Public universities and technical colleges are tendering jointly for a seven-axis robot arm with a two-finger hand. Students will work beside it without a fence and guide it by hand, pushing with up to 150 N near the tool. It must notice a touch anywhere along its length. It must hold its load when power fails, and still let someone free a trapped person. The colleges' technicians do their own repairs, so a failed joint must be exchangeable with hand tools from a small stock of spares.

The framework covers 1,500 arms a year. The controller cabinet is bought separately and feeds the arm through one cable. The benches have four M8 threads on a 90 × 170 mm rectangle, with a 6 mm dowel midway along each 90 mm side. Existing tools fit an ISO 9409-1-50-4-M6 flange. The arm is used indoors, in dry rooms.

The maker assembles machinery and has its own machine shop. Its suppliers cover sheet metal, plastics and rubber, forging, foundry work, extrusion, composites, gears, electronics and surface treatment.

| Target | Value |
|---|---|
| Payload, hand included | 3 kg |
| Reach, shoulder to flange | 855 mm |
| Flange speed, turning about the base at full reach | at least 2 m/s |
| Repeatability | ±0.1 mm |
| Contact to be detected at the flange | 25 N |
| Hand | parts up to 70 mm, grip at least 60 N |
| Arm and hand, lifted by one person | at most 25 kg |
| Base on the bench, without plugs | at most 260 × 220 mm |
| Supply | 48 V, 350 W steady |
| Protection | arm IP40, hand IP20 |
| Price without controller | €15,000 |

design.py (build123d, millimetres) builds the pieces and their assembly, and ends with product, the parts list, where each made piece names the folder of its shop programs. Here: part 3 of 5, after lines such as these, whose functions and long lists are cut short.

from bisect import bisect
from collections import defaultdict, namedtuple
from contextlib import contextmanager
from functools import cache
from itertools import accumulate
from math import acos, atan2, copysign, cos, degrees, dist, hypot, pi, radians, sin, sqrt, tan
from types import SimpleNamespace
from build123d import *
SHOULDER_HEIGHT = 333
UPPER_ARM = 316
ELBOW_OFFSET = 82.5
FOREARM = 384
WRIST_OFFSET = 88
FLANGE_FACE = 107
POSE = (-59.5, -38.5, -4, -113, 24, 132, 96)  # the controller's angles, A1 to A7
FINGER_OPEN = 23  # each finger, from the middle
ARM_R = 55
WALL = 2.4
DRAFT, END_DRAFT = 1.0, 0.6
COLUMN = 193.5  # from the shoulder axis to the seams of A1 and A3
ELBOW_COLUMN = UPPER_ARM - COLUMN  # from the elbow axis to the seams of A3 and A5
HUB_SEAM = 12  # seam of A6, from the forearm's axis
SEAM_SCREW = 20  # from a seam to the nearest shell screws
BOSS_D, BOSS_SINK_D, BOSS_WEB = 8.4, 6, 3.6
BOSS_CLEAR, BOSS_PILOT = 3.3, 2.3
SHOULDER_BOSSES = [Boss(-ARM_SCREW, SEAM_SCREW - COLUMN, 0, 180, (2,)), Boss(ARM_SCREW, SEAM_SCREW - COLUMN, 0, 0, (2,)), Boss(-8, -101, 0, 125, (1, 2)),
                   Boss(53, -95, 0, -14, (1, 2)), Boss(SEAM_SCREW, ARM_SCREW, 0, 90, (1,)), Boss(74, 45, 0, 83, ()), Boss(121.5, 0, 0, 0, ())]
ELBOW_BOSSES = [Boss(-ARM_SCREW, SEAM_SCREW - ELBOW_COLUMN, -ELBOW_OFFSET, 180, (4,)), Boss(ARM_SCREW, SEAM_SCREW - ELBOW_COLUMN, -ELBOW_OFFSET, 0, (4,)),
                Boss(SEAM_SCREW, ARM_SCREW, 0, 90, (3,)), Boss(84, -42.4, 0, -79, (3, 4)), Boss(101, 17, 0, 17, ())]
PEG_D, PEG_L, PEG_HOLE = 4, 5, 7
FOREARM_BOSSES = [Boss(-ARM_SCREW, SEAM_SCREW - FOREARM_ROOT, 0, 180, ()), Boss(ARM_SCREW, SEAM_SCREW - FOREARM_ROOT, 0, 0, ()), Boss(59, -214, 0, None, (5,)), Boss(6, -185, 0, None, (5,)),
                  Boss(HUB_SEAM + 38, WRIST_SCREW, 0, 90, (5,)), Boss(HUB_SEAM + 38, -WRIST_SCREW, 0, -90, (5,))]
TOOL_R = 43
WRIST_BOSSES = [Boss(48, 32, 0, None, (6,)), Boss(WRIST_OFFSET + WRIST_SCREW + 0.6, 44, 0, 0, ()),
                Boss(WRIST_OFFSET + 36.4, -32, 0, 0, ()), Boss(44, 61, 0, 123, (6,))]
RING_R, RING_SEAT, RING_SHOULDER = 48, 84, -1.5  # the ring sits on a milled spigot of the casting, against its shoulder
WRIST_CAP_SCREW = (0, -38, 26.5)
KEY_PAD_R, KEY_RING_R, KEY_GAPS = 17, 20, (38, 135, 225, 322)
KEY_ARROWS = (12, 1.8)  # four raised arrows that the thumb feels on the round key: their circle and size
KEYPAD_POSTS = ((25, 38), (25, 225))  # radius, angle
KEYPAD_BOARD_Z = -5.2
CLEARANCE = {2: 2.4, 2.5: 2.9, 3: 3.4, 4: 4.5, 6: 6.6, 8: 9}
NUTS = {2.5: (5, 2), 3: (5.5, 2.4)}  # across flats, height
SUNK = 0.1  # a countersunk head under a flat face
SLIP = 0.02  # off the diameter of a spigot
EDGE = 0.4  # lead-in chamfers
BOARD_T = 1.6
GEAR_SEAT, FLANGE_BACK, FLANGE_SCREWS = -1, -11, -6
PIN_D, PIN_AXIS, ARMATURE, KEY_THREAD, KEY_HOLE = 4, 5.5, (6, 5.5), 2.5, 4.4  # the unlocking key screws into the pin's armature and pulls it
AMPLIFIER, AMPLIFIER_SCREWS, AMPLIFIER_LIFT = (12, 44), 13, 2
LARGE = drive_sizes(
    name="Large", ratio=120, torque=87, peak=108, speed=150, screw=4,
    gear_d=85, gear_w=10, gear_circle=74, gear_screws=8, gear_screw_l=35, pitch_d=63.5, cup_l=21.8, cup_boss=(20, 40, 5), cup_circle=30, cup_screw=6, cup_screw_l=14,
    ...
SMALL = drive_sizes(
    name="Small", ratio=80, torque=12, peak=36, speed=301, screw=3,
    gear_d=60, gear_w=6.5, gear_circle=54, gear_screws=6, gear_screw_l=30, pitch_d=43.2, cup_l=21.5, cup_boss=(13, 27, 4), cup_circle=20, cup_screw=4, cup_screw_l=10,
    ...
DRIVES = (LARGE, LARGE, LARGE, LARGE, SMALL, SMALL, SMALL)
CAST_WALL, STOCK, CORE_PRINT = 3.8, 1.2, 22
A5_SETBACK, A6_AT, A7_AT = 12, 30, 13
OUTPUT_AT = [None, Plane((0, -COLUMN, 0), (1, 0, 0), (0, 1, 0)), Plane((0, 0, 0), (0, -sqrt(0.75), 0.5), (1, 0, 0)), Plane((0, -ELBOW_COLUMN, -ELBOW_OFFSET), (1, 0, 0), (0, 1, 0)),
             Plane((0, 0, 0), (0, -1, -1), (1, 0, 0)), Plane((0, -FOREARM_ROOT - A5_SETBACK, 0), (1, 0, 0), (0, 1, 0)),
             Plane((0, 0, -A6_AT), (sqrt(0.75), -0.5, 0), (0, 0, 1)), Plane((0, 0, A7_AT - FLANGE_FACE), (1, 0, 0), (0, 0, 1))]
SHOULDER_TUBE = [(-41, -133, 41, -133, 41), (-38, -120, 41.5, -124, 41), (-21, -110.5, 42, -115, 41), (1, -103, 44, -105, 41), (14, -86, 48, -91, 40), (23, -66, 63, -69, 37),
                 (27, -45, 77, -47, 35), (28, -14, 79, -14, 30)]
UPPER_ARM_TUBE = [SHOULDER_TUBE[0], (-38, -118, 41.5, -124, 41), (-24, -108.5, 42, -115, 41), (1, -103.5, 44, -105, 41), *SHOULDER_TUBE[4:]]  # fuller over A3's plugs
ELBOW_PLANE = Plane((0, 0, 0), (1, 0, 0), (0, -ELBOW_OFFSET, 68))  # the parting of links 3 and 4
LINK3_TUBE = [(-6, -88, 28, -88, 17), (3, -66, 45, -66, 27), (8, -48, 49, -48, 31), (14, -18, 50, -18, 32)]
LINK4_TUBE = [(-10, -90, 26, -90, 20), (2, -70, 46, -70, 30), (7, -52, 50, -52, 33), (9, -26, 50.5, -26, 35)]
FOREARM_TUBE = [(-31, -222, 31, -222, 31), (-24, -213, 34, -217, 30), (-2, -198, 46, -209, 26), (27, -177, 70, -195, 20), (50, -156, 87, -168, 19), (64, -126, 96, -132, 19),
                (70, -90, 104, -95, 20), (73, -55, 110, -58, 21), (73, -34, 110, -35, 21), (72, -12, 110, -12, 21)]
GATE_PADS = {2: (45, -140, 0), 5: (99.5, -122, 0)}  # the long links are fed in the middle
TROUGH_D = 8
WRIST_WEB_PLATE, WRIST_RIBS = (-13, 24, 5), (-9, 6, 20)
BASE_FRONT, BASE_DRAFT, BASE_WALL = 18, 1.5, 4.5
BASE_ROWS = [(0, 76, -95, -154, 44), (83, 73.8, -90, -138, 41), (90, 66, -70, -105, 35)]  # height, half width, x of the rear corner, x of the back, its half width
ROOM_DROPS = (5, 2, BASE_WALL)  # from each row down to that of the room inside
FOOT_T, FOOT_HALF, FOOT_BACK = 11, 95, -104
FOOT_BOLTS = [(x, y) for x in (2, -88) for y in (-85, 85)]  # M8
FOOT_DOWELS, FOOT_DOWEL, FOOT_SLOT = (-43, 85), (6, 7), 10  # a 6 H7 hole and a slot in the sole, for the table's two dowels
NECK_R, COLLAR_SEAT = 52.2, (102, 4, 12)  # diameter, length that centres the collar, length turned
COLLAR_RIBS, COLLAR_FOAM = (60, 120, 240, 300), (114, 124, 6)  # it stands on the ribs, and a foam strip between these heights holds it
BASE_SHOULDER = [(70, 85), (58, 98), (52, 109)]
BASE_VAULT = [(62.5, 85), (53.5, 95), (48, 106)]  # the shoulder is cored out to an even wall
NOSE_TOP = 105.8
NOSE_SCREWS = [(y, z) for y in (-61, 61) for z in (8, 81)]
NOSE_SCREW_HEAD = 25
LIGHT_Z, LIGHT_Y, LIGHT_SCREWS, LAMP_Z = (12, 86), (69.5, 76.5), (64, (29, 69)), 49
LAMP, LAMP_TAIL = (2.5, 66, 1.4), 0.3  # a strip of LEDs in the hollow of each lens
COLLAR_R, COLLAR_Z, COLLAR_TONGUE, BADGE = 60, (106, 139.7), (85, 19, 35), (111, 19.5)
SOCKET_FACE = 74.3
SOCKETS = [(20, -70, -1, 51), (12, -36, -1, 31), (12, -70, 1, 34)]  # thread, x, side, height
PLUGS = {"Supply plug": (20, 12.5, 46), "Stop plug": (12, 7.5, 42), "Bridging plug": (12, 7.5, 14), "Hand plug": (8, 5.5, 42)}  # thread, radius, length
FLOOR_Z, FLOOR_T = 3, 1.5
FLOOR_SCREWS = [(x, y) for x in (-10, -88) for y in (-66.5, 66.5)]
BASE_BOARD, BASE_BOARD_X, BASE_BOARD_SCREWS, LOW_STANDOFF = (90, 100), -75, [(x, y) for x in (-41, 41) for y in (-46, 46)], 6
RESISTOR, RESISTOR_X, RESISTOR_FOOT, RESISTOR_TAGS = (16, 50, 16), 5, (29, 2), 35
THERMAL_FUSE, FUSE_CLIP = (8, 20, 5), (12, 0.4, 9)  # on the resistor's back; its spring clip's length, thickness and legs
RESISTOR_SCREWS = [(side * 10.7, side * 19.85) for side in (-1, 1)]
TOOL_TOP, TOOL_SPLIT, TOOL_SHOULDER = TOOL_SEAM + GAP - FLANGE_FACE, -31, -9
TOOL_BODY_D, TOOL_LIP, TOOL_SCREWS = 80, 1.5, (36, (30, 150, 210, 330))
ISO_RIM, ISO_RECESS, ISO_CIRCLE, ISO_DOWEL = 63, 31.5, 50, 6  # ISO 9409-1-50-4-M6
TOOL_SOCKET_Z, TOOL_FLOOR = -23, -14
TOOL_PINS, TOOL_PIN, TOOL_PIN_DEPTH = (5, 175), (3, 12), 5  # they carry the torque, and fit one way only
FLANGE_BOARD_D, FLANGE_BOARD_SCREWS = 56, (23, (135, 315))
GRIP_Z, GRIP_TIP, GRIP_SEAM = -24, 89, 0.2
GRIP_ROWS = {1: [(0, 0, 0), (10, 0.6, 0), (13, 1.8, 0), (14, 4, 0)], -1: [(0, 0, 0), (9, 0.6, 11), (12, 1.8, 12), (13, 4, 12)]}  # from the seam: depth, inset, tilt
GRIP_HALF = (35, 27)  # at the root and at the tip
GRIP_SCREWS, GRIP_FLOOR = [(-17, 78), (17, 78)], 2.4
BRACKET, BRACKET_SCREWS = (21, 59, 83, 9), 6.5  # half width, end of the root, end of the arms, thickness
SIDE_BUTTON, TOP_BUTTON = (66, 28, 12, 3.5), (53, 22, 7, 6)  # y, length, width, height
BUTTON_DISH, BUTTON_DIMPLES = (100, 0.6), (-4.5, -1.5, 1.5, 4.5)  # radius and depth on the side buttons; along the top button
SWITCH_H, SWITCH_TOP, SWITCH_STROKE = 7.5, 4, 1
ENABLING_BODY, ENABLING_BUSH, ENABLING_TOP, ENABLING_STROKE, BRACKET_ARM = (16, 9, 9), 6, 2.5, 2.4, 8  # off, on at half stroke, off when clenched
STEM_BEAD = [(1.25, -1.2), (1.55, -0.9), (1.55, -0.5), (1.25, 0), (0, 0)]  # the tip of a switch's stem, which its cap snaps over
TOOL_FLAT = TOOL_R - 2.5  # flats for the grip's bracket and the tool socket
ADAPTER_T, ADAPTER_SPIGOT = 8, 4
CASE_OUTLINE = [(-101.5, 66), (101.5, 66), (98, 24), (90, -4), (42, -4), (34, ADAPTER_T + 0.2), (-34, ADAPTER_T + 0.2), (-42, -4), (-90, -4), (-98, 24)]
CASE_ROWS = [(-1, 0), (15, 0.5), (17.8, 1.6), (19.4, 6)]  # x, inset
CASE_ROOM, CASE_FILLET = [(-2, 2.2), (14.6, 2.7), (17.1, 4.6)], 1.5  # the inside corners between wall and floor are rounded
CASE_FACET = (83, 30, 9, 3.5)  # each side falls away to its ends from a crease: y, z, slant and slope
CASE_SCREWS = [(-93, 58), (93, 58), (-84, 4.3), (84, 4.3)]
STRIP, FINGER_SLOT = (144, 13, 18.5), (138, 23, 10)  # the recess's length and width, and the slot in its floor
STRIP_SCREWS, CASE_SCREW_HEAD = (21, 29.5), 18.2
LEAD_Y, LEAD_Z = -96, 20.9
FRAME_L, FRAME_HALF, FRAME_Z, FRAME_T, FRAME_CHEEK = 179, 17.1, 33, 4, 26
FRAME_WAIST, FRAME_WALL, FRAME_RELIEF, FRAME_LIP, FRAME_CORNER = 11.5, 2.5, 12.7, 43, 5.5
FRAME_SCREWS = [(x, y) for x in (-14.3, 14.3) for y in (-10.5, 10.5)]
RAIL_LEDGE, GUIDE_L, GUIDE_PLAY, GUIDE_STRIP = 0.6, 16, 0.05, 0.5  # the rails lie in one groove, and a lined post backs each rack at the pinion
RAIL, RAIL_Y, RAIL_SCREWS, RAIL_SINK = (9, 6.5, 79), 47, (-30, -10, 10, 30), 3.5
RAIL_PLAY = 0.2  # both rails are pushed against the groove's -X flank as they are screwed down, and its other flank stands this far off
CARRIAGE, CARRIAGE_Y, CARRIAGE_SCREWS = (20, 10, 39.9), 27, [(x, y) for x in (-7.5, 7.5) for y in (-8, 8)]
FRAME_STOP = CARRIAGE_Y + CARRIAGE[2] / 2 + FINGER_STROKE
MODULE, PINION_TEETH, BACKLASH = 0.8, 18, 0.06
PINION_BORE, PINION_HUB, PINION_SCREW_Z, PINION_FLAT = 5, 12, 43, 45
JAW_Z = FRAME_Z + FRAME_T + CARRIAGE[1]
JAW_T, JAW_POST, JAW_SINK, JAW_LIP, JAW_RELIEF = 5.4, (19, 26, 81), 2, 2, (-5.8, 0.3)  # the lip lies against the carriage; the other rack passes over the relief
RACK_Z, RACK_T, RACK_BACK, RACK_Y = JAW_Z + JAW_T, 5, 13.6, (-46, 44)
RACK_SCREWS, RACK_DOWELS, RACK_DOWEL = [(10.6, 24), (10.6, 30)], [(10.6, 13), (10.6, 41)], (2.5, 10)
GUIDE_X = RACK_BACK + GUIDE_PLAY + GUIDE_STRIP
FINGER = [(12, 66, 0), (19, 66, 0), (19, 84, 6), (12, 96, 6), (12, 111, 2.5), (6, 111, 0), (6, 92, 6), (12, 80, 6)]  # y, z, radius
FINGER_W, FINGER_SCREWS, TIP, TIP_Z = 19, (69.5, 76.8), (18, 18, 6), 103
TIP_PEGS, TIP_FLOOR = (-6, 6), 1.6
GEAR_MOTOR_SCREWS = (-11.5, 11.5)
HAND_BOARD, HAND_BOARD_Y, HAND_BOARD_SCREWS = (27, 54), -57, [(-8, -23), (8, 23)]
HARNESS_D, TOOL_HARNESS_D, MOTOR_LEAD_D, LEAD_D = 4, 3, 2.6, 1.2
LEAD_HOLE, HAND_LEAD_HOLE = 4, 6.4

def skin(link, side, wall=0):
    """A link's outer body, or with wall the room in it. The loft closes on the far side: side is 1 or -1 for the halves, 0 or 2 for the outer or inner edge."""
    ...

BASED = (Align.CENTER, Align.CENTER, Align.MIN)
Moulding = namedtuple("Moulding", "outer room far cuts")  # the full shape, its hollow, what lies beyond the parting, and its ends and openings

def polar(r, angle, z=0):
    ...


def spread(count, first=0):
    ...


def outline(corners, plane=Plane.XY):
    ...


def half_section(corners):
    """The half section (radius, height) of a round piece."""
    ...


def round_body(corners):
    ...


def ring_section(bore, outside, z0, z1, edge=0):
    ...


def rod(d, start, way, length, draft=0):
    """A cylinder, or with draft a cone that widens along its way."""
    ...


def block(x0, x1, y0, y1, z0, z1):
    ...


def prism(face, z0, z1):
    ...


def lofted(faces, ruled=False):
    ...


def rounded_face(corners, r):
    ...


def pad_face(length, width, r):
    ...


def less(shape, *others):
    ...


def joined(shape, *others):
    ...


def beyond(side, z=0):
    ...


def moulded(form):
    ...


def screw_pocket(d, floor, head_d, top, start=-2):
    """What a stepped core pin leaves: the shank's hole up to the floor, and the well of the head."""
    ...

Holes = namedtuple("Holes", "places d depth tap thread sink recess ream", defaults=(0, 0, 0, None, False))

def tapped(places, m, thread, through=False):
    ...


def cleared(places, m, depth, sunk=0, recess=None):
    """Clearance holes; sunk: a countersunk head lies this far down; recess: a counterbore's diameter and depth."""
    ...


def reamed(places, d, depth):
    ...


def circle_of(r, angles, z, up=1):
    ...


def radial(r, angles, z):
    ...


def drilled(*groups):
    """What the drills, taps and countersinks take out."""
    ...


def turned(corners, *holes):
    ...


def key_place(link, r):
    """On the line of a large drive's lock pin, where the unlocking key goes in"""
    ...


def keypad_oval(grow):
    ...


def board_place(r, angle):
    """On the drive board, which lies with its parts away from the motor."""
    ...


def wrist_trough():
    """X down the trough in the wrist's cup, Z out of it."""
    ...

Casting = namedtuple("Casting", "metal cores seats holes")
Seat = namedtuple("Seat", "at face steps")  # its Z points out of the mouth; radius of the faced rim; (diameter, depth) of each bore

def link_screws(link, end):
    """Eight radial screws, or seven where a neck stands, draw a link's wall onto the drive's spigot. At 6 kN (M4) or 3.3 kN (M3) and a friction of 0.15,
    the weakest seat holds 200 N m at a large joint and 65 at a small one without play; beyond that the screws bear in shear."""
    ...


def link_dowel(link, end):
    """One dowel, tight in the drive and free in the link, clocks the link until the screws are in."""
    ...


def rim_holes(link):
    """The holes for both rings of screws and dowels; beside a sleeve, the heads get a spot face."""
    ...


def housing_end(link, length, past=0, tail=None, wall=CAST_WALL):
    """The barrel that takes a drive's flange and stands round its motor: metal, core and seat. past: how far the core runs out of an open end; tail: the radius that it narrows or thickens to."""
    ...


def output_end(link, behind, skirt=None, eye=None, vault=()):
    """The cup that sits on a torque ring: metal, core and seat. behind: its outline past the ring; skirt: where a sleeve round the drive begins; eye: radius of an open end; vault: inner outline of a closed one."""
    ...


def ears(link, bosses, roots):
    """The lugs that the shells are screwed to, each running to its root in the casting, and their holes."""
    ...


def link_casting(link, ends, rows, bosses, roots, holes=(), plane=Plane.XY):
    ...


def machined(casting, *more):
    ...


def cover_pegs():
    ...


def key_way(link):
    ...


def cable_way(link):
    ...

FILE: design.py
@cache
def casting(link):
    top = DRIVES[link - 1].ring_top
    if link == 1:
        return link_casting(1, [output_end(1, [(43, top + 3)]), housing_end(1, 86, CORE_PRINT, 39, 5)], SHOULDER_TUBE, SHOULDER_BOSSES, [(-2, -108), (44, -94), (SEAM_SCREW, 41)], [key_way(1)])
    if link == 2:
        return link_casting(2, [output_end(2, [(38, top + 7), (37, 86)], 16, 33), housing_end(2, 63)], UPPER_ARM_TUBE, SHOULDER_BOSSES,
                            [(-41, SEAM_SCREW - COLUMN), (41, SEAM_SCREW - COLUMN), (-2, -108), (44, -94)], [key_way(2)])
    if link == 3:
        return link_casting(3, [output_end(3, [(41, top + 5), (37, top + 12), (23, top + 19)], vault=[(35, top + 8), (21.5, top + 15), (0, top + 17)]), housing_end(3, 54.5, CORE_PRINT)], LINK3_TUBE, ELBOW_BOSSES,
                            [(SEAM_SCREW, 41), (48, -42.4)], [cable_way(3)], ELBOW_PLANE)
    if link == 4:
        return link_casting(4, [output_end(4, [(42, top + 3.5)], 5, 34), housing_end(4, 66, 8, 38)], LINK4_TUBE, ELBOW_BOSSES,
                            [(-35, SEAM_SCREW - ELBOW_COLUMN), (35, SEAM_SCREW - ELBOW_COLUMN), (62, -43.5)], [cable_way(4)], ELBOW_PLANE)
    if link == 5:
        pegs = Holes(cover_pegs(), PEG_HOLE, 9)
        return link_casting(5, [output_end(5, [(33, top + 4), (27, top + 10)], vault=[(26, top + 1.5), (20, top + 6), (0, top + 8)]), housing_end(5, 85, CORE_PRINT)], FOREARM_TUBE, FOREARM_BOSSES,
                            [(52, -204), (11, -191), (HUB_SEAM + 38, 31), (HUB_SEAM + 38, -31)], [pegs])
    metal, cores, seats = zip(output_end(6, [(33, top + 3.5)], A6_AT - HUB_SEAM + 2, 25), housing_end(6, 44, CORE_PRINT))
    lugs, lug_holes = ears(6, WRIST_BOSSES, [(54, 20), (48, 34)])
    y0, y1, thick = WRIST_WEB_PLATE
    web = [lofted([Pos(50, y, z) * Face.make_rect(44, width - z / 12) for z in (0, height)], True) for y, width, height in (((y0 + y1) / 2, y1 - y0, thick), *((y, 5, 12) for y in WRIST_RIBS))]
    x, y, z = WRIST_CAP_SCREW
    cup = less(metal[0], wrist_trough() * rod(TROUGH_D, (0, 0, 0), (1, 0, 0), 26))
    return Casting(joined(cup, metal[1], *web, *lugs, rod(7.4, (x, y, z), (0, 0, -1), 12, 2)), joined(*cores), seats, [*rim_holes(6), lug_holes, tapped([Pos(x, y, z)], 3, 6.5)])


@cache
def make_link(link):
    spigot = [round_body(ring_section(RING_SEAT, RING_SEAT + 6, -HUB_SEAM - 2, RING_SHOULDER))] * (link == 6)
    return machined(casting(link), *spigot, *(Pos(pad) * block(0, 5, -8, 8, -20, 20) for k, pad in GATE_PADS.items() if k == link))


# ---- Base


def base_front(z):
    return BASE_FRONT - z * tan(radians(BASE_DRAFT))


def base_plan(row, inset=0):
    z, half, corner, back, back_half = row
    side = [(base_front(z) - (inset and max(inset, BASE_WALL)), half - inset), (corner + inset / 4, half - inset), (back + inset, back_half - inset / 2)]
    face = outline([*side, *((x, -y) for x, y in reversed(side))])
    face = face.fillet_2d(30 - inset, [v for v in face.vertices() if v.X < -20])
    return face.fillet_2d(2, [v for v in face.vertices() if v.X > 0])


def neck_r(z):
    return NECK_R + (SHOULDER_HEIGHT - COLUMN - z) * tan(radians(BASE_DRAFT))


FRONT_WALL = Pos(BASE_FRONT) * Rot(Y=-BASE_DRAFT) * Plane.YZ.location  # X across, Y up, Z out of the wall


def light_screws(height):
    return [FRONT_WALL * Pos(side * LIGHT_SCREWS[0], z, height) for side in (-1, 1) for z in LIGHT_SCREWS[1]]


def socket_place(x, side, z):
    return Pos(x, side * SOCKET_FACE, z) * Rot(X=-90 * side)


def foot_plan(inset=0):
    return Pos((FOOT_BACK + BASE_FRONT - 4) / 2) * pad_face(BASE_FRONT - 4 - FOOT_BACK - 2 * inset, 2 * (FOOT_HALF - inset), 10 - inset)


def base_sole():
    """The faced sole between its two outlines, whose edges are broken."""
    def plan(below, above, inset):
        low, high = BASE_ROWS[:2]
        return base_plan([a + (b - a) * below / (below + above) for a, b in zip(low, high)], inset)

    knee = BASE_ROWS[1][0]
    with BuildSketch() as sole:
        add([plan(STOCK, knee, 0), foot_plan()])
        Circle(neck_r(0))
        add(plan(ROOM_DROPS[0], knee - ROOM_DROPS[1], BASE_WALL), mode=Mode.SUBTRACT)
        Circle(neck_r(0) - CAST_WALL, mode=Mode.SUBTRACT)
    return sole.face()


@cache
def base_casting():
    top, bore, under = SHOULDER_HEIGHT - COLUMN + 0.5, LARGE.flange_d / 2, -STOCK
    body = lofted([Pos(Z=row[0] or under) * base_plan(row) for row in BASE_ROWS], True)
    pedestal = round_body([(0, under), (neck_r(under), under), (neck_r(top + STOCK), top + STOCK), (0, top + STOCK)])
    shoulder = less(round_body([(0, BASE_SHOULDER[0][1]), *BASE_SHOULDER, (0, BASE_SHOULDER[-1][1])]), FRONT_WALL * block(-99, 99, 0, 200, -0.3, 99))
    foot = lofted([Pos(Z=z) * foot_plan(inset) for z, inset in ((under, 0), (FOOT_T - 1, 0.4), (FOOT_T, 1.4))], True)
    ledge = top - 0.5 + FLANGE_BACK + STOCK
    well = round_body([(0, -5), (neck_r(-5) - CAST_WALL, -5), (neck_r(ledge - 12) - CAST_WALL, ledge - 12), (bore - 5, ledge - 5), (bore - 5.3, ledge), (bore - STOCK - 0.4, ledge), (bore - STOCK + 0.2, top + 5), (0, top + 5)])
    room = lofted([Pos(Z=row[0] - drop) * base_plan(row, BASE_WALL - (drop == BASE_WALL) * 2) for row, drop in zip(BASE_ROWS, ROOM_DROPS)], True)
    vault = less(round_body([(0, BASE_VAULT[0][1]), *BASE_VAULT, (0, BASE_VAULT[-1][1])]), FRONT_WALL * block(-99, 99, 0, 200, -BASE_WALL - 0.5, 99))
    posts = [lofted([Pos(x, y + copysign(2, y), z) * pad_face(w, w + 4, w / 2 - 0.5) for z, w in ((FLOOR_Z + FLOOR_T, 6.5), (90, 9.5))], True) for x, y in FLOOR_SCREWS]
    holes = [link_screws(0, "housing")[0], link_dowel(0, "housing"), cleared([Pos(x, y) * Rot(X=180) for x, y in FOOT_BOLTS], 8, FOOT_T), tapped([Pos(x, y, FLOOR_Z + FLOOR_T) * Rot(X=180) for x, y in FLOOR_SCREWS], 3, 8),
             tapped([Pos(base_front(z), y, z) * Rot(Y=90) for y, z in NOSE_SCREWS], 3, BASE_WALL + 0.5, True),
             tapped(light_screws(0), 3, BASE_WALL + 0.5, True),
             reamed([FRONT_WALL * Pos(side * LIGHT_SCREWS[0], LAMP_Z) for side in (-1, 1)], 5, BASE_WALL + 2)]
    return Casting(joined(body, pedestal, shoulder, foot), less(joined(room, well, vault), *posts), [Seat(Pos(Z=top), NECK_R + 2, [(LARGE.flange_d, 0.5 - FLANGE_BACK)])], holes)


def base_key_way():
    return Holes([key_place(0, SOCKET_FACE)], KEY_HOLE, 14, recess=(7, 3))


def foot_dowel_hole():
    x, y = FOOT_DOWELS
    return reamed([Pos(x, -y) * Rot(X=180)], *FOOT_DOWEL)


def socket_holes():
    return [tapped([socket_place(x, side, z)], m, BASE_WALL, True) for m, x, side, z in SOCKETS]


@cache
def make_base():
    top = SHOULDER_HEIGHT - COLUMN
    faces = [socket_place(x, side, z) * rod(m + 8, (0, 0, 0), (0, 0, 1), 5) for m, x, side, z in SOCKETS]
    with BuildSketch() as slot, Locations(FOOT_DOWELS):
        SlotOverall(FOOT_SLOT, FOOT_DOWEL[0], rotation=90)
    return machined(base_casting(), beyond(1), round_body(ring_section(COLLAR_SEAT[0], 120, top - COLLAR_SEAT[2], top + 3)), *faces, prism(slot.face(), -1, FOOT_DOWEL[1]),
                    *drilled(*socket_holes(), base_key_way(), foot_dowel_hole()))


def floor_plate_outline():
    with BuildSketch() as sketch:
        add(base_plan(BASE_ROWS[0], BASE_WALL + 2))
        Circle(neck_r(FLOOR_Z) - CAST_WALL - 0.7)
        with Locations(*FLOOR_SCREWS):
            Circle(4.2)
            Circle(CLEARANCE[3] / 2, mode=Mode.SUBTRACT)
        with Locations((BASE_BOARD_X, 0)), Locations(*BASE_BOARD_SCREWS):
            Circle(CLEARANCE[2.5] / 2, mode=Mode.SUBTRACT)
        with Locations((RESISTOR_X, 0)), Locations(*RESISTOR_SCREWS):
            Circle(CLEARANCE[3] / 2, mode=Mode.SUBTRACT)
    return sketch.face()


@cache
def make_floor_plate():
    with BuildPart() as plate:
        extrude(floor_plate_outline(), amount=FLOOR_T, dir=(0, 0, 1))
    return plate.part

@cache
def front_cover_moulding():
    """X across, Y up, Z forward."""
    wall = Plane.YZ.location.inverse() * FRONT_WALL
    posts = [rod(BOSS_D, (y, z, 10), (0, 0, 1), 45, DRAFT) for y, z in NOSE_SCREWS]
    holes = [Pos(y, z) * screw_pocket(BOSS_CLEAR, NOSE_SCREW_HEAD, 6.4, 60, 13) for y, z in NOSE_SCREWS]
    notches = [wall * Pos(side * (LIGHT_Y[0] - 0.2)) * Rot(Y=-side * DRAFT) * block(0, side * 30, LIGHT_Z[0] - 0.2, LIGHT_Z[1] + 0.2, -5, 30) for side in (-1, 1)]
    ends = [Pos(0, y, BASE_FRONT) * Rot(X=0.7 * up) * block(-99, 99, 0, 50 * up, -70, 80) for y, up in ((0.3, -1), (NOSE_TOP, 1))]
    return Moulding(skin("nose", 1), less(skin("nose", 1, WALL), *posts), [wall * beyond(1)], [*ends, *notches, *holes])


@cache
def make_front_cover():
    return moulded(front_cover_moulding())


@cache
def status_light_moulding():
    """About the lamp's lead: X outward, Y along the strip."""
    x0, x1 = (y - LIGHT_SCREWS[0] for y in LIGHT_Y)
    length = LIGHT_Z[1] - LIGHT_Z[0]
    lens = lofted([Pos((x0 + x1) / 2, 0, z) * pad_face(x1 - x0 - 2 * inset, length - 2 * inset, 2.6 - inset) for z, inset in ((0, 0), (9, 0.3), (11, 1), (12, 2.2))], True)
    flange = lofted([Pos(1.5, 0, z) * pad_face(11 - z / 10, 50 - z / 10, 2) for z in (0, 2)], True)
    holes = [rod(BOSS_CLEAR, (0, z - LAMP_Z, -1), (0, 0, 1), 5) for z in LIGHT_SCREWS[1]]
    room = lofted([Pos((x0 + x1) / 2, 0, z) * pad_face(w, length - 7 + w, w / 2 - 0.2) for z, w in ((-1, 2.8), (9.5, 2.2))], True)
    tail = lofted([Pos(3, 0, z) * pad_face(12 - z / 5, 6 - z / 5, 1) for z in (-1, LAMP_TAIL + 0.1)], True)
    return Moulding(joined(lens, flange), joined(room, tail), [beyond(1)], holes)


@cache
def make_status_light():
    return moulded(status_light_moulding())


@cache
def collar_moulding():
    (low, high), (tip, tip_half, root_half), top = COLLAR_Z, COLLAR_TONGUE, SHOULDER_HEIGHT - COLUMN
    seat, flare = COLLAR_SEAT[0] / 2 + 0.15, (high - tip) * tan(radians(DRAFT))
    outer = Rot(Z=180) * round_body([(0, tip - 2), (COLLAR_R + flare - 0.5, tip - 2), (COLLAR_R - 0.5, high, 1), (0, high)])
    room = Rot(Z=180) * round_body([(0, tip - 3), (COLLAR_R + flare - 3.3, tip - 3), (COLLAR_R - 3.3, top - COLLAR_SEAT[1]), (seat, top - COLLAR_SEAT[1], 0.4), (seat, top), (0, top)])
    tongue = Solid.extrude(Plane.YZ * rounded_face([(-root_half - 8, low + 10), (-tip_half, tip), (tip_half, tip), (root_half + 8, low + 10)], 6), (80, 0, 0))
    dish = round_body([(0, top - 1), (ARM_R + 0.7, top - 1), (ARM_R + 0.9, high + 1), (0, high + 1)])
    mark = rounded_face([(-13, high - top + 3), (-3, -3.5), (3, -3.5), (13, high - top + 3)], 1)
    notch = Pos(ARM_R + 2.5, 0, top) * Rot(Y=-DRAFT) * Solid.extrude(Plane.YZ * mark, (20, 0, 0))  # the rim runs on behind it
    badge = less(rod(2 * BADGE[1], (50, 0, BADGE[0]), (1, 0, 0), 20), Pos(-0.2) * outer)  # the seat of the round badge
    ribs = [Rot(Z=angle) * lofted([Pos(seat + 3.7, 0, z) * Face.make_rect(7 + grow, 1.4 + grow) for z, grow in ((top - COLLAR_SEAT[2], -0.4), (top - 3, 0))], True) for angle in COLLAR_RIBS]
    return Moulding(outer, less(room, *ribs), [less(beyond(1, low), tongue)], [dish, notch, badge])


@cache
def make_collar():
    return moulded(collar_moulding())


def plain_board(size, screws):
    with BuildPart() as board:
        with BuildSketch():
            RectangleRounded(*size, 2)
            with Locations(*screws):
                Circle(1.35, mode=Mode.SUBTRACT)
        extrude(amount=BOARD_T)
    return board.part


@cache
def make_base_board():
    return plain_board(BASE_BOARD, BASE_BOARD_SCREWS)


@cache
def make_brake_resistor():
    width, length, height = RESISTOR
    with BuildPart() as resistor:
        Box(*RESISTOR, align=BASED)
        Box(RESISTOR_FOOT[0], length, RESISTOR_FOOT[1], align=BASED)
        with Locations((0, 0, height)), GridLocations(width / 5, 0, 4, 1):
            Box(1.4, length, 4, mode=Mode.SUBTRACT)
        with Locations(*RESISTOR_SCREWS):
            Hole(CLEARANCE[3] / 2)
        with Locations(Pos(Z=height / 2) * Rot(X=90)):
            Cylinder(1, 2 * RESISTOR_TAGS)
    return resistor.part


@cache
def make_thermal_fuse():
    """z = 0 lies on the resistor."""
    length, thick, legs = FUSE_CLIP
    with BuildPart() as fuse:
        with Locations((0, 0, -legs)):
            Box(RESISTOR[0] + 2 * thick, length, legs + thick, align=BASED)
            Box(RESISTOR[0] - 0.06, length, legs, align=BASED, mode=Mode.SUBTRACT)
        Box(*THERMAL_FUSE, align=BASED)
    return fuse.part


@cache
def make_collar_foam():
    low, high, thick = COLLAR_FOAM
    return turned([(neck_r(low) + 0.03, low), (neck_r(low) + thick, low), (neck_r(high) + thick, high, 1.5), (neck_r(high) + 0.03, high)])


@cache
def make_lamp():
    """The strip, its flat tail under the lens's flange, and the boot in which its lead passes the wall."""
    x = sum(LIGHT_Y) / 2 - LIGHT_SCREWS[0]
    with BuildPart() as lamp:
        revolve(half_section([(0, -BASE_WALL - 1.3), (2.45, -BASE_WALL - 1.3, 0.6), (2.45, LAMP_TAIL), (0, LAMP_TAIL)]))
        with Locations((x / 2, 0)):
            Box(x, LAMP[0], LAMP_TAIL, align=BASED)
        with Locations((x, 0)):
            Box(*LAMP, align=BASED)
    return lamp.part


@cache
def make_socket(m):
    """A circular panel socket: its thread m points to -Z, its coupling thread to +Z."""
    nose = m / 2
    with BuildPart() as socket:
        revolve(half_section([(0, -8), (nose, -8, 0.5), (nose, 10, 0.5), (nose - 1.5, 10), (nose - 1.5, 5), (0, 5)]))
        with BuildSketch():
            RegularPolygon(m / 2 + 3.6 - (m < 10), 6)
        extrude(amount=3)
    return socket.part


@cache
def make_plug(name):
    """A straight cable plug with its fluted coupling nut, on the socket's axis."""
    m, r, length = PLUGS[name]
    nut = 4 + length / 4
    with BuildPart() as plug:
        revolve(half_section([(m / 2, 4), (r, 4, 0.8), (r, nut), (r - 0.9, nut), (r - 0.9, nut + 2), (r - 0.3, nut + 2), (r - 0.3, 0.85 * length),
                              (0.7 * r, length), (0, length), (0, 10), (m / 2, 10)]))
        with Locations((0, 0, 4)), PolarLocations(r + 0.4, 12):
            Cylinder(r / 10 + 0.3, nut - 3, align=BASED, mode=Mode.SUBTRACT)
        if name == "Supply plug":  # spanner flats of its gland
            with Locations((0, 0, 0.6 * length)), PolarLocations(1.36 * r, 6):
                Box(r, r, length, align=BASED, mode=Mode.SUBTRACT)
    return plug.part


# ---- Keypad, with z = 0 at the top of link 6


def keys(play=0):
    with BuildSketch() as sketch:
        add(keypad_oval(play - 3.5))
        Circle(KEY_RING_R - play, mode=Mode.SUBTRACT)
        for angle in KEY_GAPS:
            Rectangle(60, 6.5 - 2 * play, rotation=angle, align=(Align.MIN, Align.CENTER), mode=Mode.SUBTRACT)
        Circle(KEY_PAD_R + play)
    return sketch.faces()


@cache
def keypad_bezel_moulding():
    outer = joined(lofted([Pos(Z=z) * keypad_oval(grow) for z, grow in ((-3, 0.05), (0, 0), (0.6, -1))], True), prism(keypad_oval(1.5), -4.55, -2.45))
    pilots = [rod(1.7, polar(r, a, -0.25), (0, 0, -1), 6, DRAFT / 2) for r, a in KEYPAD_POSTS]
    posts = [rod(4.6, polar(r, a, KEYPAD_BOARD_Z), (0, 0, 1), 4.5, DRAFT) for r, a in KEYPAD_POSTS]
    room = joined(less(lofted([Pos(Z=z) * keypad_oval(grow) for z, grow in ((-7, -1.5), (-1.6, -1.7))], True), *posts), *pilots)
    return Moulding(joined(outer, *posts), room, [less(beyond(1, -4.5), *posts)], [prism(key, -1.7, 2) for key in keys(0.25)])


@cache
def make_keypad_bezel():
    return moulded(keypad_bezel_moulding())


@cache
def key_mat_moulding():
    circle, size = KEY_ARROWS
    arrows = [Rot(Z=angle) * Pos(circle) * lofted([Pos(Z=z) * outline([polar(size - shrink, a)[:2] for a in spread(3)]) for z, shrink in ((1.4, 0), (2, 0.4))], True) for angle in spread(4)]
    outer = joined(prism(keypad_oval(-1.9), KEYPAD_BOARD_Z - 1, -1.6), *(prism(key, -2, 1.6) for key in keys()), rod(10, (0, 0, 2.4), (0, 0, -1), 2, 20), *arrows)
    return Moulding(outer, prism(keypad_oval(-3.3), -9, -2.8), [beyond(1, KEYPAD_BOARD_Z)], [rod(5.2, polar(r, a, -9), (0, 0, 1), 12) for r, a in KEYPAD_POSTS])


@cache
def make_key_mat():
    return moulded(key_mat_moulding())


@cache
def make_keypad_board():
    with BuildPart() as board:
        with BuildSketch():
            add(keypad_oval(-1.5))
            with Locations(*(polar(r, a) for r, a in KEYPAD_POSTS)):
                Circle(1.2, mode=Mode.SUBTRACT)
        extrude(amount=BOARD_T)
    return board.part


# ---- Link 7


def tool_screws(z):
    return circle_of(*TOOL_SCREWS, z)


def tool_pins(z, up=1):
    return circle_of(TOOL_SCREWS[0], TOOL_PINS, z, up)


def flange_board_screws(z):
    return circle_of(*FLANGE_BOARD_SCREWS, z, -1)


def flange_body_section():
    top, bore = OUTPUT_AT[7].origin.Z, SMALL.ring_d / 2
    mouth, floor, face = top + SMALL.rim_z - 0.4, top + SMALL.ring_top, TOOL_SPLIT - TOOL_LIP
    return [(bore, mouth, 0.5), (bore + 4, mouth, EDGE), (bore + 4, floor + 1), (TOOL_BODY_D / 2, floor + 1, EDGE), (TOOL_BODY_D / 2, face, 0.6), (bore - SLIP / 2, face),
            (bore - SLIP / 2, TOOL_SPLIT + 2, EDGE), (bore - 4, TOOL_SPLIT + 2), (bore - 4, floor), (bore, floor)]


def flange_body_holes():
    face = TOOL_SPLIT - TOOL_LIP
    return [link_screws(7, "output")[0], link_dowel(7, "output"), tapped(tool_screws(face), 3, 5), Holes(tool_pins(face), TOOL_PIN[0], TOOL_PIN_DEPTH)]


@cache
def make_flange_body():
    return turned(flange_body_section(), *flange_body_holes())


def flange_sleeve_section():
    bore, groove = TOOL_BODY_D / 2 + 0.1, TOOL_TOP + 5
    return [(bore, TOOL_TOP, EDGE), (TOOL_R, TOOL_TOP, EDGE), (TOOL_R, groove), (TOOL_R - 0.6, groove), (TOOL_R - 0.6, groove + 1.3), (TOOL_R, groove + 1.3), (TOOL_R, TOOL_SPLIT, 0.6),
            (SMALL.ring_d / 2 + 0.5, TOOL_SPLIT), (SMALL.ring_d / 2 + 0.5, TOOL_SPLIT - TOOL_LIP), (bore, TOOL_SPLIT - TOOL_LIP)]


def flange_sleeve_holes():
    return [cleared(tool_screws(TOOL_SPLIT) + tool_pins(TOOL_SPLIT), 3, TOOL_LIP)]


@cache
def make_flange_sleeve():
    return turned(flange_sleeve_section(), *flange_sleeve_holes())


def tool_flange_section():
    rim, bore = ISO_RIM / 2 - 0.01, SMALL.ring_d / 2
    return [(0, -5), (ISO_RECESS / 2, -5), (ISO_RECESS / 2, 0, 0.5), (rim, 0, 0.5), (rim, TOOL_SHOULDER), (TOOL_R, TOOL_SHOULDER, 1.5), (TOOL_R, TOOL_SPLIT, 0.6), (bore, TOOL_SPLIT, EDGE),
            (bore, TOOL_FLOOR), (19, TOOL_FLOOR), (19, -8), (0, -8)]


def bracket_screws(y):
    return [Pos(x, y, GRIP_Z) * Rot(X=-90) for x in (-BRACKET_SCREWS, BRACKET_SCREWS)]


TOOL_SOCKET = Pos(0, -TOOL_FLAT, TOOL_SOCKET_Z) * Rot(X=90)


def tool_flange_holes():
    wall = TOOL_FLAT - SMALL.ring_d / 2
    return [tapped(circle_of(ISO_CIRCLE / 2, spread(4), 0), 6, 9.5), reamed(circle_of(ISO_CIRCLE / 2, [45], 0), ISO_DOWEL, 7),
            cleared(tool_screws(TOOL_SHOULDER), 3, TOOL_SHOULDER - TOOL_SPLIT, recess=(6, 7.5)), tapped([TOOL_SOCKET], 8, wall, True),
            tapped(bracket_screws(TOOL_FLAT), 3, 8), Holes([Pos(0, TOOL_FLAT, GRIP_Z) * Rot(X=-90)], LEAD_HOLE, wall + 1),
            Holes(tool_pins(TOOL_SPLIT, -1), TOOL_PIN[0], TOOL_PIN_DEPTH + 1), tapped(flange_board_screws(TOOL_FLOOR), 2, 5)]


def tool_flats():
    """Side, middle and width of the two flats."""
    return [(1, GRIP_Z, 10), (-1, TOOL_SOCKET_Z, 14)]


@cache
def make_tool_flange():
    with BuildPart() as flange:
        revolve(half_section(tool_flange_section()))
        for side, z, width in tool_flats():
            with Locations((0, side * (TOOL_FLAT + 5), z)):
                Box(60, 10, width, mode=Mode.SUBTRACT)
        add(drilled(*tool_flange_holes()), mode=Mode.SUBTRACT)
    return flange.part


def switch_places():
    half, _, _, thick = BRACKET
    return [*(Pos(side * half, SIDE_BUTTON[0], GRIP_Z) * Rot(Y=90 * side) * Rot(Z=90) for side in (-1, 1)), Pos(0, TOP_BUTTON[0], GRIP_Z - thick / 2) * Rot(X=180)]


def grip_bracket_outline():
    half, root, tip, _ = BRACKET
    gap = half - BRACKET_ARM
    face = outline([(-half, TOOL_FLAT), (half, TOOL_FLAT), (half, tip), (gap, tip), (gap, root), (-gap, root), (-gap, tip), (-half, tip)])
    return face.fillet_2d(3.5, face.vertices())


def grip_bracket_holes():
    _, root, _, thick = BRACKET
    return [cleared([Pos(x, y, GRIP_Z + thick / 2) for x, y in GRIP_SCREWS], 3, thick), cleared(bracket_screws(root), 3, root - TOOL_FLAT),
            Holes([Pos(0, root, GRIP_Z) * Rot(X=-90)], LEAD_HOLE, root - TOOL_FLAT + 0.5), cleared(switch_places()[:1], ENABLING_BUSH, BRACKET_ARM), tapped(switch_places()[1:], 5, thick, True)]


@cache
def make_grip_bracket():
    with BuildPart() as bracket:
        extrude(Pos(Z=GRIP_Z) * grip_bracket_outline(), amount=BRACKET[3] / 2, both=True)
        add(drilled(*grip_bracket_holes()), mode=Mode.SUBTRACT)
    return bracket.part


@cache
def make_grip_sleeve():
    """Lines the hole for the switches' leads, with a window at the top switch."""
    with BuildPart() as sleeve:
        with BuildSketch(Plane.XZ.offset(-BRACKET[1] - 1)):
            Circle(LEAD_HOLE / 2 + 0.05)
            Circle(LEAD_HOLE / 2 - 0.45, mode=Mode.SUBTRACT)
        extrude(amount=31)
        with Locations((0, TOP_BUTTON[0], -2.5)):
            Box(6, 6, 3, mode=Mode.SUBTRACT)
    return sleeve.part


def grip_body(side, wall=0):
    root, tip = GRIP_HALF
    sections = []
    for depth, inset, tilt in GRIP_ROWS[side]:
        plan = rounded_face([(inset + wall - root, 14), (root - inset - wall, 14), (tip - inset - wall, GRIP_TIP - inset - wall), (inset + wall - tip, GRIP_TIP - inset - wall)], 8 - inset - wall)
        sections.append(Pos(0, 68, GRIP_Z + side * (depth - wall if depth else -1 - wall)) * Rot(X=tilt) * Pos(0, -68) * plan)
    return lofted(sections, True)


@cache
def grip_moulding(side):
    foot = GRIP_Z + side * BRACKET[3] / 2
    posts = [rod(7.6 if side > 0 else 5.6, (x, y, foot), (0, 0, side), 14, DRAFT) for x, y in GRIP_SCREWS]
    room = less(grip_body(side, 2), *posts)
    windows = [place * lofted([Pos(Z=z) * pad_face(length + play, width + play, 3.3) for z, play in ((3, 0.4), (30, 1.1))], True)
               for place, (_, length, width, _) in zip(switch_places(), (SIDE_BUTTON, SIDE_BUTTON, TOP_BUTTON))]
    body = rod(2 * TOOL_R + 0.1, (0, 0, GRIP_Z - 5 * side), (0, 0, side), 40, DRAFT)
    if side > 0:
        cuts = [Pos(x, y, foot) * screw_pocket(2.6, GRIP_FLOOR, 4.8, 14, -1) for x, y in GRIP_SCREWS]
    else:
        cuts, room = windows[2:], joined(room, *(rod(1.65, (x, y, foot - 5.1), (0, 0, 1), 6.1, DRAFT) for x, y in GRIP_SCREWS))
    return Moulding(grip_body(side), room, [beyond(side, GRIP_Z + side * GRIP_SEAM / 2), *windows[:2]], [body, *cuts])


@cache
def make_grip_lower_half():
    return moulded(grip_moulding(1))


@cache
def make_grip_upper_half():
    return moulded(grip_moulding(-1))


@cache
def button_moulding(length, width, height):
    """A cap with z = 0 on the switch's stem."""
    outer = lofted([Pos(Z=z) * pad_face(length - 2 * inset, width - 2 * inset, 3 - inset) for z, inset in ((-3, 0), (height - 1, 0.2), (height, 1.2))], True)
    room = lofted([Pos(Z=z) * pad_face(length - 2 * inset, width - 2 * inset, 1.4) for z, inset in ((-4, 1.3), (height - 1.6, 1.55))], True)
    return Moulding(outer, joined(less(room, rod(5, (0, 0, -5), (0, 0, 1), height + 5, DRAFT)), round_body([(0, -6), (STEM_BEAD[0][0], -6), *STEM_BEAD])), [beyond(1, -2)], [])


def side_button_moulding():
    r, depth = BUTTON_DISH
    return button_moulding(*SIDE_BUTTON[1:])._replace(cuts=[rod(2 * r, (0, -10, SIDE_BUTTON[3] + r - depth), (0, 1, 0), 20)])


@cache
def make_side_button():
    return moulded(side_button_moulding())


def top_button_moulding():
    return button_moulding(*TOP_BUTTON[1:])._replace(cuts=[rod(1, (x, 0, TOP_BUTTON[3] - 0.3), (0, 0, 1), 1, 30) for x in BUTTON_DIMPLES])


@cache
def make_top_button():
    return moulded(top_button_moulding())


def stem_room(top, stroke):
    return half_section([(0, top - 2.5 - stroke), (2.05, top - 2.5 - stroke), (2.05, top - 1.5), (1.28, top - 1.5), (1.28, top), (0, top)])


@cache
def make_switch():
    with BuildPart() as switch:
        revolve(half_section([(0, -2.6), (2.5, -2.6, 0.3), (2.5, 1), (0, 1)]))
        with BuildSketch():
            RegularPolygon(3.5, 6, major_radius=False)
        extrude(amount=SWITCH_TOP)
        revolve(stem_room(SWITCH_TOP, SWITCH_STROKE), mode=Mode.SUBTRACT)
    return switch.part


@cache
def make_enabling_switch():
    """Its body lies between the bracket's arms, and its bush passes through one of them."""
    r = ENABLING_BUSH / 2
    with BuildPart() as switch:
        with Locations((ENABLING_BODY[0] / 2 - r - 0.3, 0, -BRACKET_ARM - ENABLING_BODY[2])):
            Box(*ENABLING_BODY, align=BASED)
        revolve(half_section([(0, -BRACKET_ARM), (r, -BRACKET_ARM), (r, ENABLING_TOP, 0.3), (0, ENABLING_TOP)]))
        revolve(stem_room(ENABLING_TOP, ENABLING_STROKE), mode=Mode.SUBTRACT)
    return switch.part


@cache
def make_switch_stem(top):
    return turned([(0, top - 2.5), (2, top - 2.5), (2, top - 1.5), (1.25, top - 1.5), *((r, SWITCH_H + z) for r, z in STEM_BEAD)])


FLANGE_BOARD_AT = Pos(Z=TOOL_FLOOR - AMPLIFIER_LIFT) * Rot(X=180)


@cache
def make_flange_board():
    with BuildPart() as board:
        with BuildSketch():
            Circle(FLANGE_BOARD_D / 2)
            with Locations(*(board_place(FLANGE_BOARD_SCREWS[0], angle) for angle in FLANGE_BOARD_SCREWS[1])):
                Circle(1.1, mode=Mode.SUBTRACT)
        extrude(amount=BOARD_T)
    return board.part


# ---- Hand


def adapter_section():
    return [(10, -ADAPTER_SPIGOT), ((ISO_RECESS - SLIP) / 2, -ADAPTER_SPIGOT, 0.5), ((ISO_RECESS - SLIP) / 2, 0), (ISO_RIM / 2, 0, 0.5), (ISO_RIM / 2, ADAPTER_T, 0.5), (10, ADAPTER_T)]


def adapter_holes():
    return [cleared(circle_of(ISO_CIRCLE / 2, (0, 180), ADAPTER_T), 6, ADAPTER_T), reamed(circle_of(ISO_CIRCLE / 2, [45], ADAPTER_T), ISO_DOWEL + 0.03, ADAPTER_T + 1),
            cleared([Pos(x, y, -ADAPTER_SPIGOT) * Rot(X=180) for x, y in FRAME_SCREWS], 3, ADAPTER_SPIGOT + ADAPTER_T, recess=(6, ADAPTER_SPIGOT + 3.5))]


@cache
def make_hand_adapter():
    return turned(adapter_section(), *adapter_holes())


def rail_screws(z):
    return [Pos(0, side * (RAIL_Y + y), z) for side in (-1, 1) for y in RAIL_SCREWS]


def strip_screws(x):
    return [Pos(side * x, y, STRIP_SCREWS[1]) * Rot(Y=90 * side) for side in (-1, 1) for y in (-STRIP_SCREWS[0], STRIP_SCREWS[0])]


def hand_frame_holes():
    front = FRAME_Z + FRAME_T
    return [tapped([Pos(x, y, ADAPTER_T) * Rot(X=180) for x, y in FRAME_SCREWS], 3, 7), tapped(rail_screws(front), 3, FRAME_T, True), reamed([Pos(0, 0, front)], 8, FRAME_T + 1),
            cleared([Pos(0, y, front) for y in GEAR_MOTOR_SCREWS], 3, FRAME_T, SUNK), tapped([Pos(x, HAND_BOARD_Y - y, front + RAIL_LEDGE) for x, y in HAND_BOARD_SCREWS], 2.5, FRAME_T + RAIL_LEDGE, True),
            tapped(strip_screws(FRAME_HALF), 2.5, FRAME_HALF - FRAME_WAIST, True)]


@cache
def make_hand_frame():
    """A channel whose bright sides show through the case; the lips at its ends stop the carriages."""
    with BuildPart() as frame:
        with Locations((0, 0, ADAPTER_T)):
            Box(2 * FRAME_HALF, FRAME_L, FRAME_LIP - ADAPTER_T, align=BASED)
            Box(2 * FRAME_WAIST, FRAME_L, FRAME_Z - ADAPTER_T, align=BASED, mode=Mode.SUBTRACT)
        with Locations((0, 0, FRAME_Z + FRAME_T + RAIL_LEDGE)):
            Box(2 * FRAME_HALF, 2 * FRAME_STOP, 10, align=BASED, mode=Mode.SUBTRACT)
        with Locations((0, 0, FRAME_Z + FRAME_T)):
            with Locations((RAIL_PLAY / 2, 0)):
                Box(RAIL[0] + RAIL_PLAY, FRAME_L, 10, align=BASED, mode=Mode.SUBTRACT)
            with PolarLocations(GUIDE_X, 2):
                Box(FRAME_HALF - GUIDE_X, GUIDE_L, RACK_Z + RACK_T - FRAME_Z - FRAME_T, align=(Align.MIN, Align.CENTER, Align.MIN))
        ends = [(0, side * (FRAME_CHEEK + FRAME_L / 2)) for side in (-1, 1)]
        with BuildSketch(), Locations(*ends):
            RectangleRounded(2 * (FRAME_HALF - FRAME_WALL), FRAME_L, FRAME_CORNER)
        extrude(amount=FRAME_Z, mode=Mode.SUBTRACT)
        with Locations(*ends):
            Box(2 * FRAME_HALF, FRAME_L, FRAME_RELIEF, align=BASED, mode=Mode.SUBTRACT)
        add(drilled(*hand_frame_holes()), mode=Mode.SUBTRACT)
    return frame.part


def case_body(rows):
    plan = rounded_face(CASE_OUTLINE, 7).outer_wire()
    return Solid.make_loft([Pos(Z=x) * plan.offset_2d(-inset - 0.01) for x, inset in rows], True)


@cache
def hand_case_moulding(heads):
    """X along the fingers' travel, Y from the flange, Z outward. The lead leaves at the hand's -Y end."""
    posts = [rod(6.4, (y, z, -3), (0, 0, 1), 22, DRAFT) for y, z in CASE_SCREWS]
    hollow = case_body(CASE_ROOM)
    corners = [edge for edge in hollow.edges() if (edge @ 0).Z > 0 and abs((edge @ 1 - edge @ 0).Z) < 0.1]
    room = less(hollow.fillet(CASE_FILLET, corners), *posts)
    length, width, z = STRIP
    cuts = [lofted([Pos(0, z, x) * pad_face(length + 2 * grow, width + 2 * grow, 2 + grow) for x, grow in ((FRAME_HALF - 1, -0.6), (21, 0.6))], True)]
    cuts += [Pos(y, STRIP_SCREWS[1]) * screw_pocket(2.8, CASE_SCREW_HEAD, 5, 21, 16) for y in (-STRIP_SCREWS[0], STRIP_SCREWS[0])]
    y, z, slant, slope = CASE_FACET
    cuts += [Pos(side * y, z, CASE_ROWS[-1][0]) * Rot(Z=-side * slant) * Rot(Y=side * slope) * block(-5 * side, 40 * side, -50, 50, 0, 5) for side in (-1, 1)]
    if heads:
        cuts += [Pos(y, z) * screw_pocket(2.7, 14, 4.6, 21) for y, z in CASE_SCREWS]
    else:
        room = joined(room, *(rod(1.55, (y, z, 16.5), (0, 0, -1), 20, DRAFT / 2) for y, z in CASE_SCREWS))
    end = 1 if heads else -1
    length, recess, slot = FINGER_SLOT
    face = Pos(0, CASE_OUTLINE[0][1]) * Rot(X=90 - DRAFT)
    openings = [face * prism(pad_face(length, recess, 1), -2, 1.1), face * prism(pad_face(length - 2, slot, 1), -1, 5),
                block(-FRAME_CHEEK - 0.3, FRAME_CHEEK + 0.3, 0, 14, -1, FRAME_HALF + 0.05), rod(HAND_LEAD_HOLE, (90 * end, LEAD_Z, 0), (end, 0, 0), 20)]
    return Moulding(case_body(CASE_ROWS), room, [beyond(1), *openings], cuts)


@cache
def make_hand_case_front():
    return moulded(hand_case_moulding(True))


@cache
def make_hand_case_back():
    return moulded(hand_case_moulding(False))


def finger_screws(y):
    return [Pos(0, y, z) * Rot(X=-90) for z in FINGER_SCREWS]


def jaw_holes():
    return [cleared([Pos(x, CARRIAGE_Y + y, JAW_Z + JAW_T) for x, y in CARRIAGE_SCREWS], 3, JAW_T + JAW_LIP, recess=(5.9, JAW_SINK)), tapped([Pos(x, y, RACK_Z) for x, y in RACK_SCREWS], 2.5, JAW_T, True),
            reamed([Pos(x, y, RACK_Z) for x, y in RACK_DOWELS], RACK_DOWEL[0], JAW_T + 1), cleared(finger_screws(JAW_POST[1]), 3, JAW_POST[1] - JAW_POST[0], SUNK)]


def jaw_blocks():
    """The sole, and the post for the finger: x0, x1, y0, y1 and top."""
    return [(-CARRIAGE[0] / 2 - JAW_LIP, RACK_BACK, 10, RACK_Y[1], RACK_Z), (-4.4, 4.4, *JAW_POST)]


@cache
def make_jaw():
    with BuildPart() as jaw:
        for x0, x1, y0, y1, top in jaw_blocks():
            with Locations((x0, y0, JAW_Z)):
                Box(x1 - x0, y1 - y0, top - JAW_Z, align=Align.MIN)
        side, _, y0, y1, _ = jaw_blocks()[0]
        with Locations((side, y0, JAW_Z - JAW_LIP)):
            Box(JAW_LIP, y1 - y0, JAW_LIP, align=Align.MIN)
        with Locations((side, y0, RACK_Z - JAW_RELIEF[1])):
            Box(JAW_RELIEF[0] - side, y1 - y0, JAW_RELIEF[1], align=Align.MIN, mode=Mode.SUBTRACT)
        add(drilled(*jaw_holes()), mode=Mode.SUBTRACT)
    return jaw.part


def finger_outline():
    face = outline([corner[:2] for corner in FINGER])
    for y, z, r in FINGER:
        if r:
            face = face.fillet_2d(r, [face.vertices().sort_by_distance((y, z, 0))[0]])
    return face


def finger_holes():
    return [tapped(finger_screws(JAW_POST[0]), 3, 7, True), Holes([Pos(0, 12, TIP_Z) * Rot(X=-90)], 3.2, 6.5),
            Holes([Pos(x, TIP[2], TIP_Z) * Rot(X=90) for x in TIP_PEGS], 3, 3)]


@cache
def make_finger():
    with BuildPart() as finger:
        extrude(Plane.YZ * finger_outline(), amount=FINGER_W / 2, both=True)
        add(drilled(*finger_holes()), mode=Mode.SUBTRACT)
    return finger.part


@cache
def fingertip_moulding():
    length, width, thick = TIP
    outer = lofted([Pos(Z=z) * pad_face(length - z / 8, width - z / 8, 2) for z in (-1, thick)], True)
    grooves = [Rot(Z=turn) * Solid.extrude(outline([(0, thick - 1), (1.5, thick + 0.5), (-1.5, thick + 0.5)], Plane.XZ.offset(-15)), (0, -30, 0)) for turn in (0, 90)]
    pegs = [rod(2.8, (x, 0, -2.5), (0, 0, 1), 3, DRAFT) for x in TIP_PEGS]
    nut = lofted([Pos(Z=z) * outline([polar(0.58 * NUTS[3][0] + (z - TIP_FLOOR) / 50, angle)[:2] for angle in spread(6)]) for z in (TIP_FLOOR, thick + 1)], True)
    return Moulding(joined(outer, *pegs), rod(3.1, (0, 0, -2), (0, 0, 1), 6), [less(beyond(1), *pegs)], [joined(nut, *grooves)])


@cache
def make_fingertip():
    return moulded(fingertip_moulding())


def rack_gaps():
    """Middles of the tooth gaps; one stands at the pinion when the fingers are as drawn."""
    return [y for k in range(-20, 20) if RACK_Y[0] + 1.5 < (y := k * pi * MODULE - FINGER_OPEN) < 8]


@cache
def make_rack():
    pitch_line, flank = MODULE * PINION_TEETH / 2, tan(radians(20))
    half = pi * MODULE / 4 + BACKLASH / 2
    with BuildPart() as rack:
        with BuildSketch(Plane.XY.offset(RACK_Z)):
            with Locations((pitch_line - MODULE, RACK_Y[0])):
                Rectangle(RACK_BACK - pitch_line + MODULE, RACK_Y[1] - RACK_Y[0], align=Align.MIN)
            with Locations(*((pitch_line, y) for y in rack_gaps())):
                Polygon(*((x, side * (half - x * flank)) for x, side in ((-MODULE, -1), (1.25 * MODULE, -1), (1.25 * MODULE, 1), (-MODULE, 1))), align=None, mode=Mode.SUBTRACT)
        extrude(amount=RACK_T)
        add(drilled(*rack_holes()), mode=Mode.SUBTRACT)
    return rack.part


def rack_holes():
    top = RACK_Z + RACK_T
    return [cleared([Pos(x, y, top) for x, y in RACK_SCREWS], 2.5, RACK_T), reamed([Pos(x, y, top) for x, y in RACK_DOWELS], RACK_DOWEL[0] + SLIP, RACK_T + 1)]


def pinion_section():
    tip, foot, top = MODULE * (PINION_TEETH + 2) / 2, FRAME_Z + FRAME_T + 1, RACK_Z + RACK_T
    return [(PINION_BORE / 2, foot, 0.3), (PINION_HUB / 2, foot, 0.3), (PINION_HUB / 2, RACK_Z), (tip, RACK_Z), (tip, top), (PINION_BORE / 2, top)]


def pinion_holes():
    return [tapped(radial(PINION_HUB / 2, [PINION_FLAT], PINION_SCREW_Z), 3, (PINION_HUB - PINION_BORE) / 2, True)]


@cache
def make_pinion():
    r, pressure = MODULE * PINION_TEETH / 2, radians(20)
    base, root = r * cos(pressure), r - 1.25 * MODULE

    def gap_half(radius):
        roll = acos(base / max(radius, base))
        return degrees((pi * MODULE / 2 + BACKLASH) / 2 / r - tan(pressure) + pressure + tan(roll) - roll)

    with BuildPart() as pinion:
        revolve(half_section(pinion_section()))
        with BuildSketch(mode=Mode.PRIVATE) as gap:
            with BuildLine():
                flanks = [ThreePointArc(*(polar(radius, side * gap_half(radius)) for radius in (base, r, r + 1.1 * MODULE))) for side in (-1, 1)]
                Polyline(flanks[0] @ 0, polar(root, -gap_half(root)), polar(root, gap_half(root)), flanks[1] @ 0)
                Polyline(flanks[0] @ 1, (r + 2 * MODULE, 0), flanks[1] @ 1)
            make_face()
        with BuildSketch(Plane.XY.offset(RACK_Z)), PolarLocations(0, PINION_TEETH, 180 / PINION_TEETH):
            add(gap.sketch)
        extrude(amount=RACK_T, mode=Mode.SUBTRACT)
        add(drilled(*pinion_holes()), mode=Mode.SUBTRACT)
    return pinion.part


@cache
def make_hand_board():
    return plain_board(HAND_BOARD, HAND_BOARD_SCREWS)


def rail_section(play=0):
    half, height = RAIL[0] / 2 + play, RAIL[1] + play
    side = [(half, -play), (half, 3.6), (half - 0.8, 4.4), (half, 5.2), (half, height)]
    return outline([*side, *((-x, z) for x, z in reversed(side))], Plane.XZ)


@cache
def make_rail():
    with BuildPart() as rail:
        extrude(rail_section(), amount=RAIL[2] / 2, both=True)
        with Locations(*((0, y, RAIL[1]) for y in RAIL_SCREWS)):
            CounterBoreHole(1.75, 3, RAIL_SINK)
    return rail.part


@cache
def make_carriage():
    width, height, length = CARRIAGE
    with BuildPart() as carriage:
        with Locations((0, 0, 2)):
            Box(width, length, height - 2, align=BASED)
        extrude(rail_section(0.03), amount=length, both=True, mode=Mode.SUBTRACT)
        with Locations(*((x, y, height) for x, y in CARRIAGE_SCREWS)):
            Hole(1.5, 3)
    return carriage.part


@cache
def make_gear_motor():
    """Its mounting face is z = 0."""
    with BuildPart() as motor:
        with Locations((0, 0, -21)):
            Box(22, 31, 21, align=BASED)
        Cylinder((8 - SLIP) / 2, 3, align=BASED)
        with Locations(Pos(0, -15, -10.8) * Rot(X=90)):
            Cylinder(10, 52, align=BASED)
        with Locations((0, 0, 3)):
            Hole(PINION_BORE / 2 + 0.02, 15)
        with Locations(*((0, y) for y in GEAR_MOTOR_SCREWS)):
            Hole(1.5, 6)
    return motor.part


@cache
def make_gear_motor_shaft():
    with BuildPart() as shaft:
        revolve(half_section([(0, -11.9), (PINION_BORE / 2 - 0.01, -11.9), (PINION_BORE / 2 - 0.01, 24, 0.4), (0, 24)]))
        with Locations((PINION_BORE / 2 - 0.5, 0, 6)):
            Box(2, 6, 20, align=(Align.MIN, Align.CENTER, Align.MIN), mode=Mode.SUBTRACT)
    return shaft.part


@cache
def make_guide_strip():
    with BuildPart() as strip:
        Box(RACK_T, GUIDE_L, GUIDE_STRIP, align=BASED)
    return strip.part

@cache
def make_hand_grommet():
    """The halves of the case squeeze it onto the lead."""
    r, bore = HAND_LEAD_HOLE / 2 + 0.2, HARNESS_D / 2
    return turned([(bore, -3.7), (r + 1.2, -3.7), (r + 1.2, -2.5), (r, -2.5), (r, 2.1), (r + 1.2, 2.1), (r + 1.2, 3.3, 0.6), (bore, 3.3)])


@cache
def make_set_screw():
    return turned([(0, -4), (1.5, -4, 0.36), (1.5, 0), (0.8, 0), (0.8, -1.5), (0, -1.5)])


@cache
def make_dowel(d, length):
    return turned([(0, 0), (d / 2, 0, d / 10), (d / 2, length, d / 10), (0, length)])


# ---- Putting it together

PLACES, BODIES, JOINS, CABLES, ORDER = defaultdict(list), defaultdict(list), [], [], [[]]
UP, DOWN, FLIP = (0, 0, 1), (0, 0, -1), Rot(X=180)
THREE_CORES = ("red", "white", "black")
CASTINGS = ["Base", "Shoulder casting", "Upper arm casting", "Upper elbow casting", "Lower elbow casting", "Forearm casting", "Wrist casting", "Flange body"]
AXIS_STEPS = [Pos(Z=SHOULDER_HEIGHT), Rot(X=-90), Pos(Y=-UPPER_ARM) * Rot(X=90), Pos(ELBOW_OFFSET) * Rot(X=90), Pos(-ELBOW_OFFSET, FOREARM) * Rot(X=-90), Rot(X=90), Pos(WRIST_OFFSET) * Rot(X=90)]
AXES = list(accumulate(zip(AXIS_STEPS, POSE), lambda frame, step: frame * step[0] * Rot(Z=step[1]), initial=Rot(Z=-90)))
SHELL_PLANES = [Plane.XY, Plane((0, 0, 0), (0, -1, 0), (-1, 0, 0)), Plane((0, 0, 0), (0, 0, 1), (-1, 0, 0)), Plane.YZ.offset(ELBOW_OFFSET), Plane((0, 0, 0), (0, 0, 1), (1, 0, 0)), Plane.YZ,
                Plane.XY, Plane((0, 0, FLANGE_FACE), (1, -1, 0))]


def xyz(vector):
    return [round(v, 6) for v in vector]
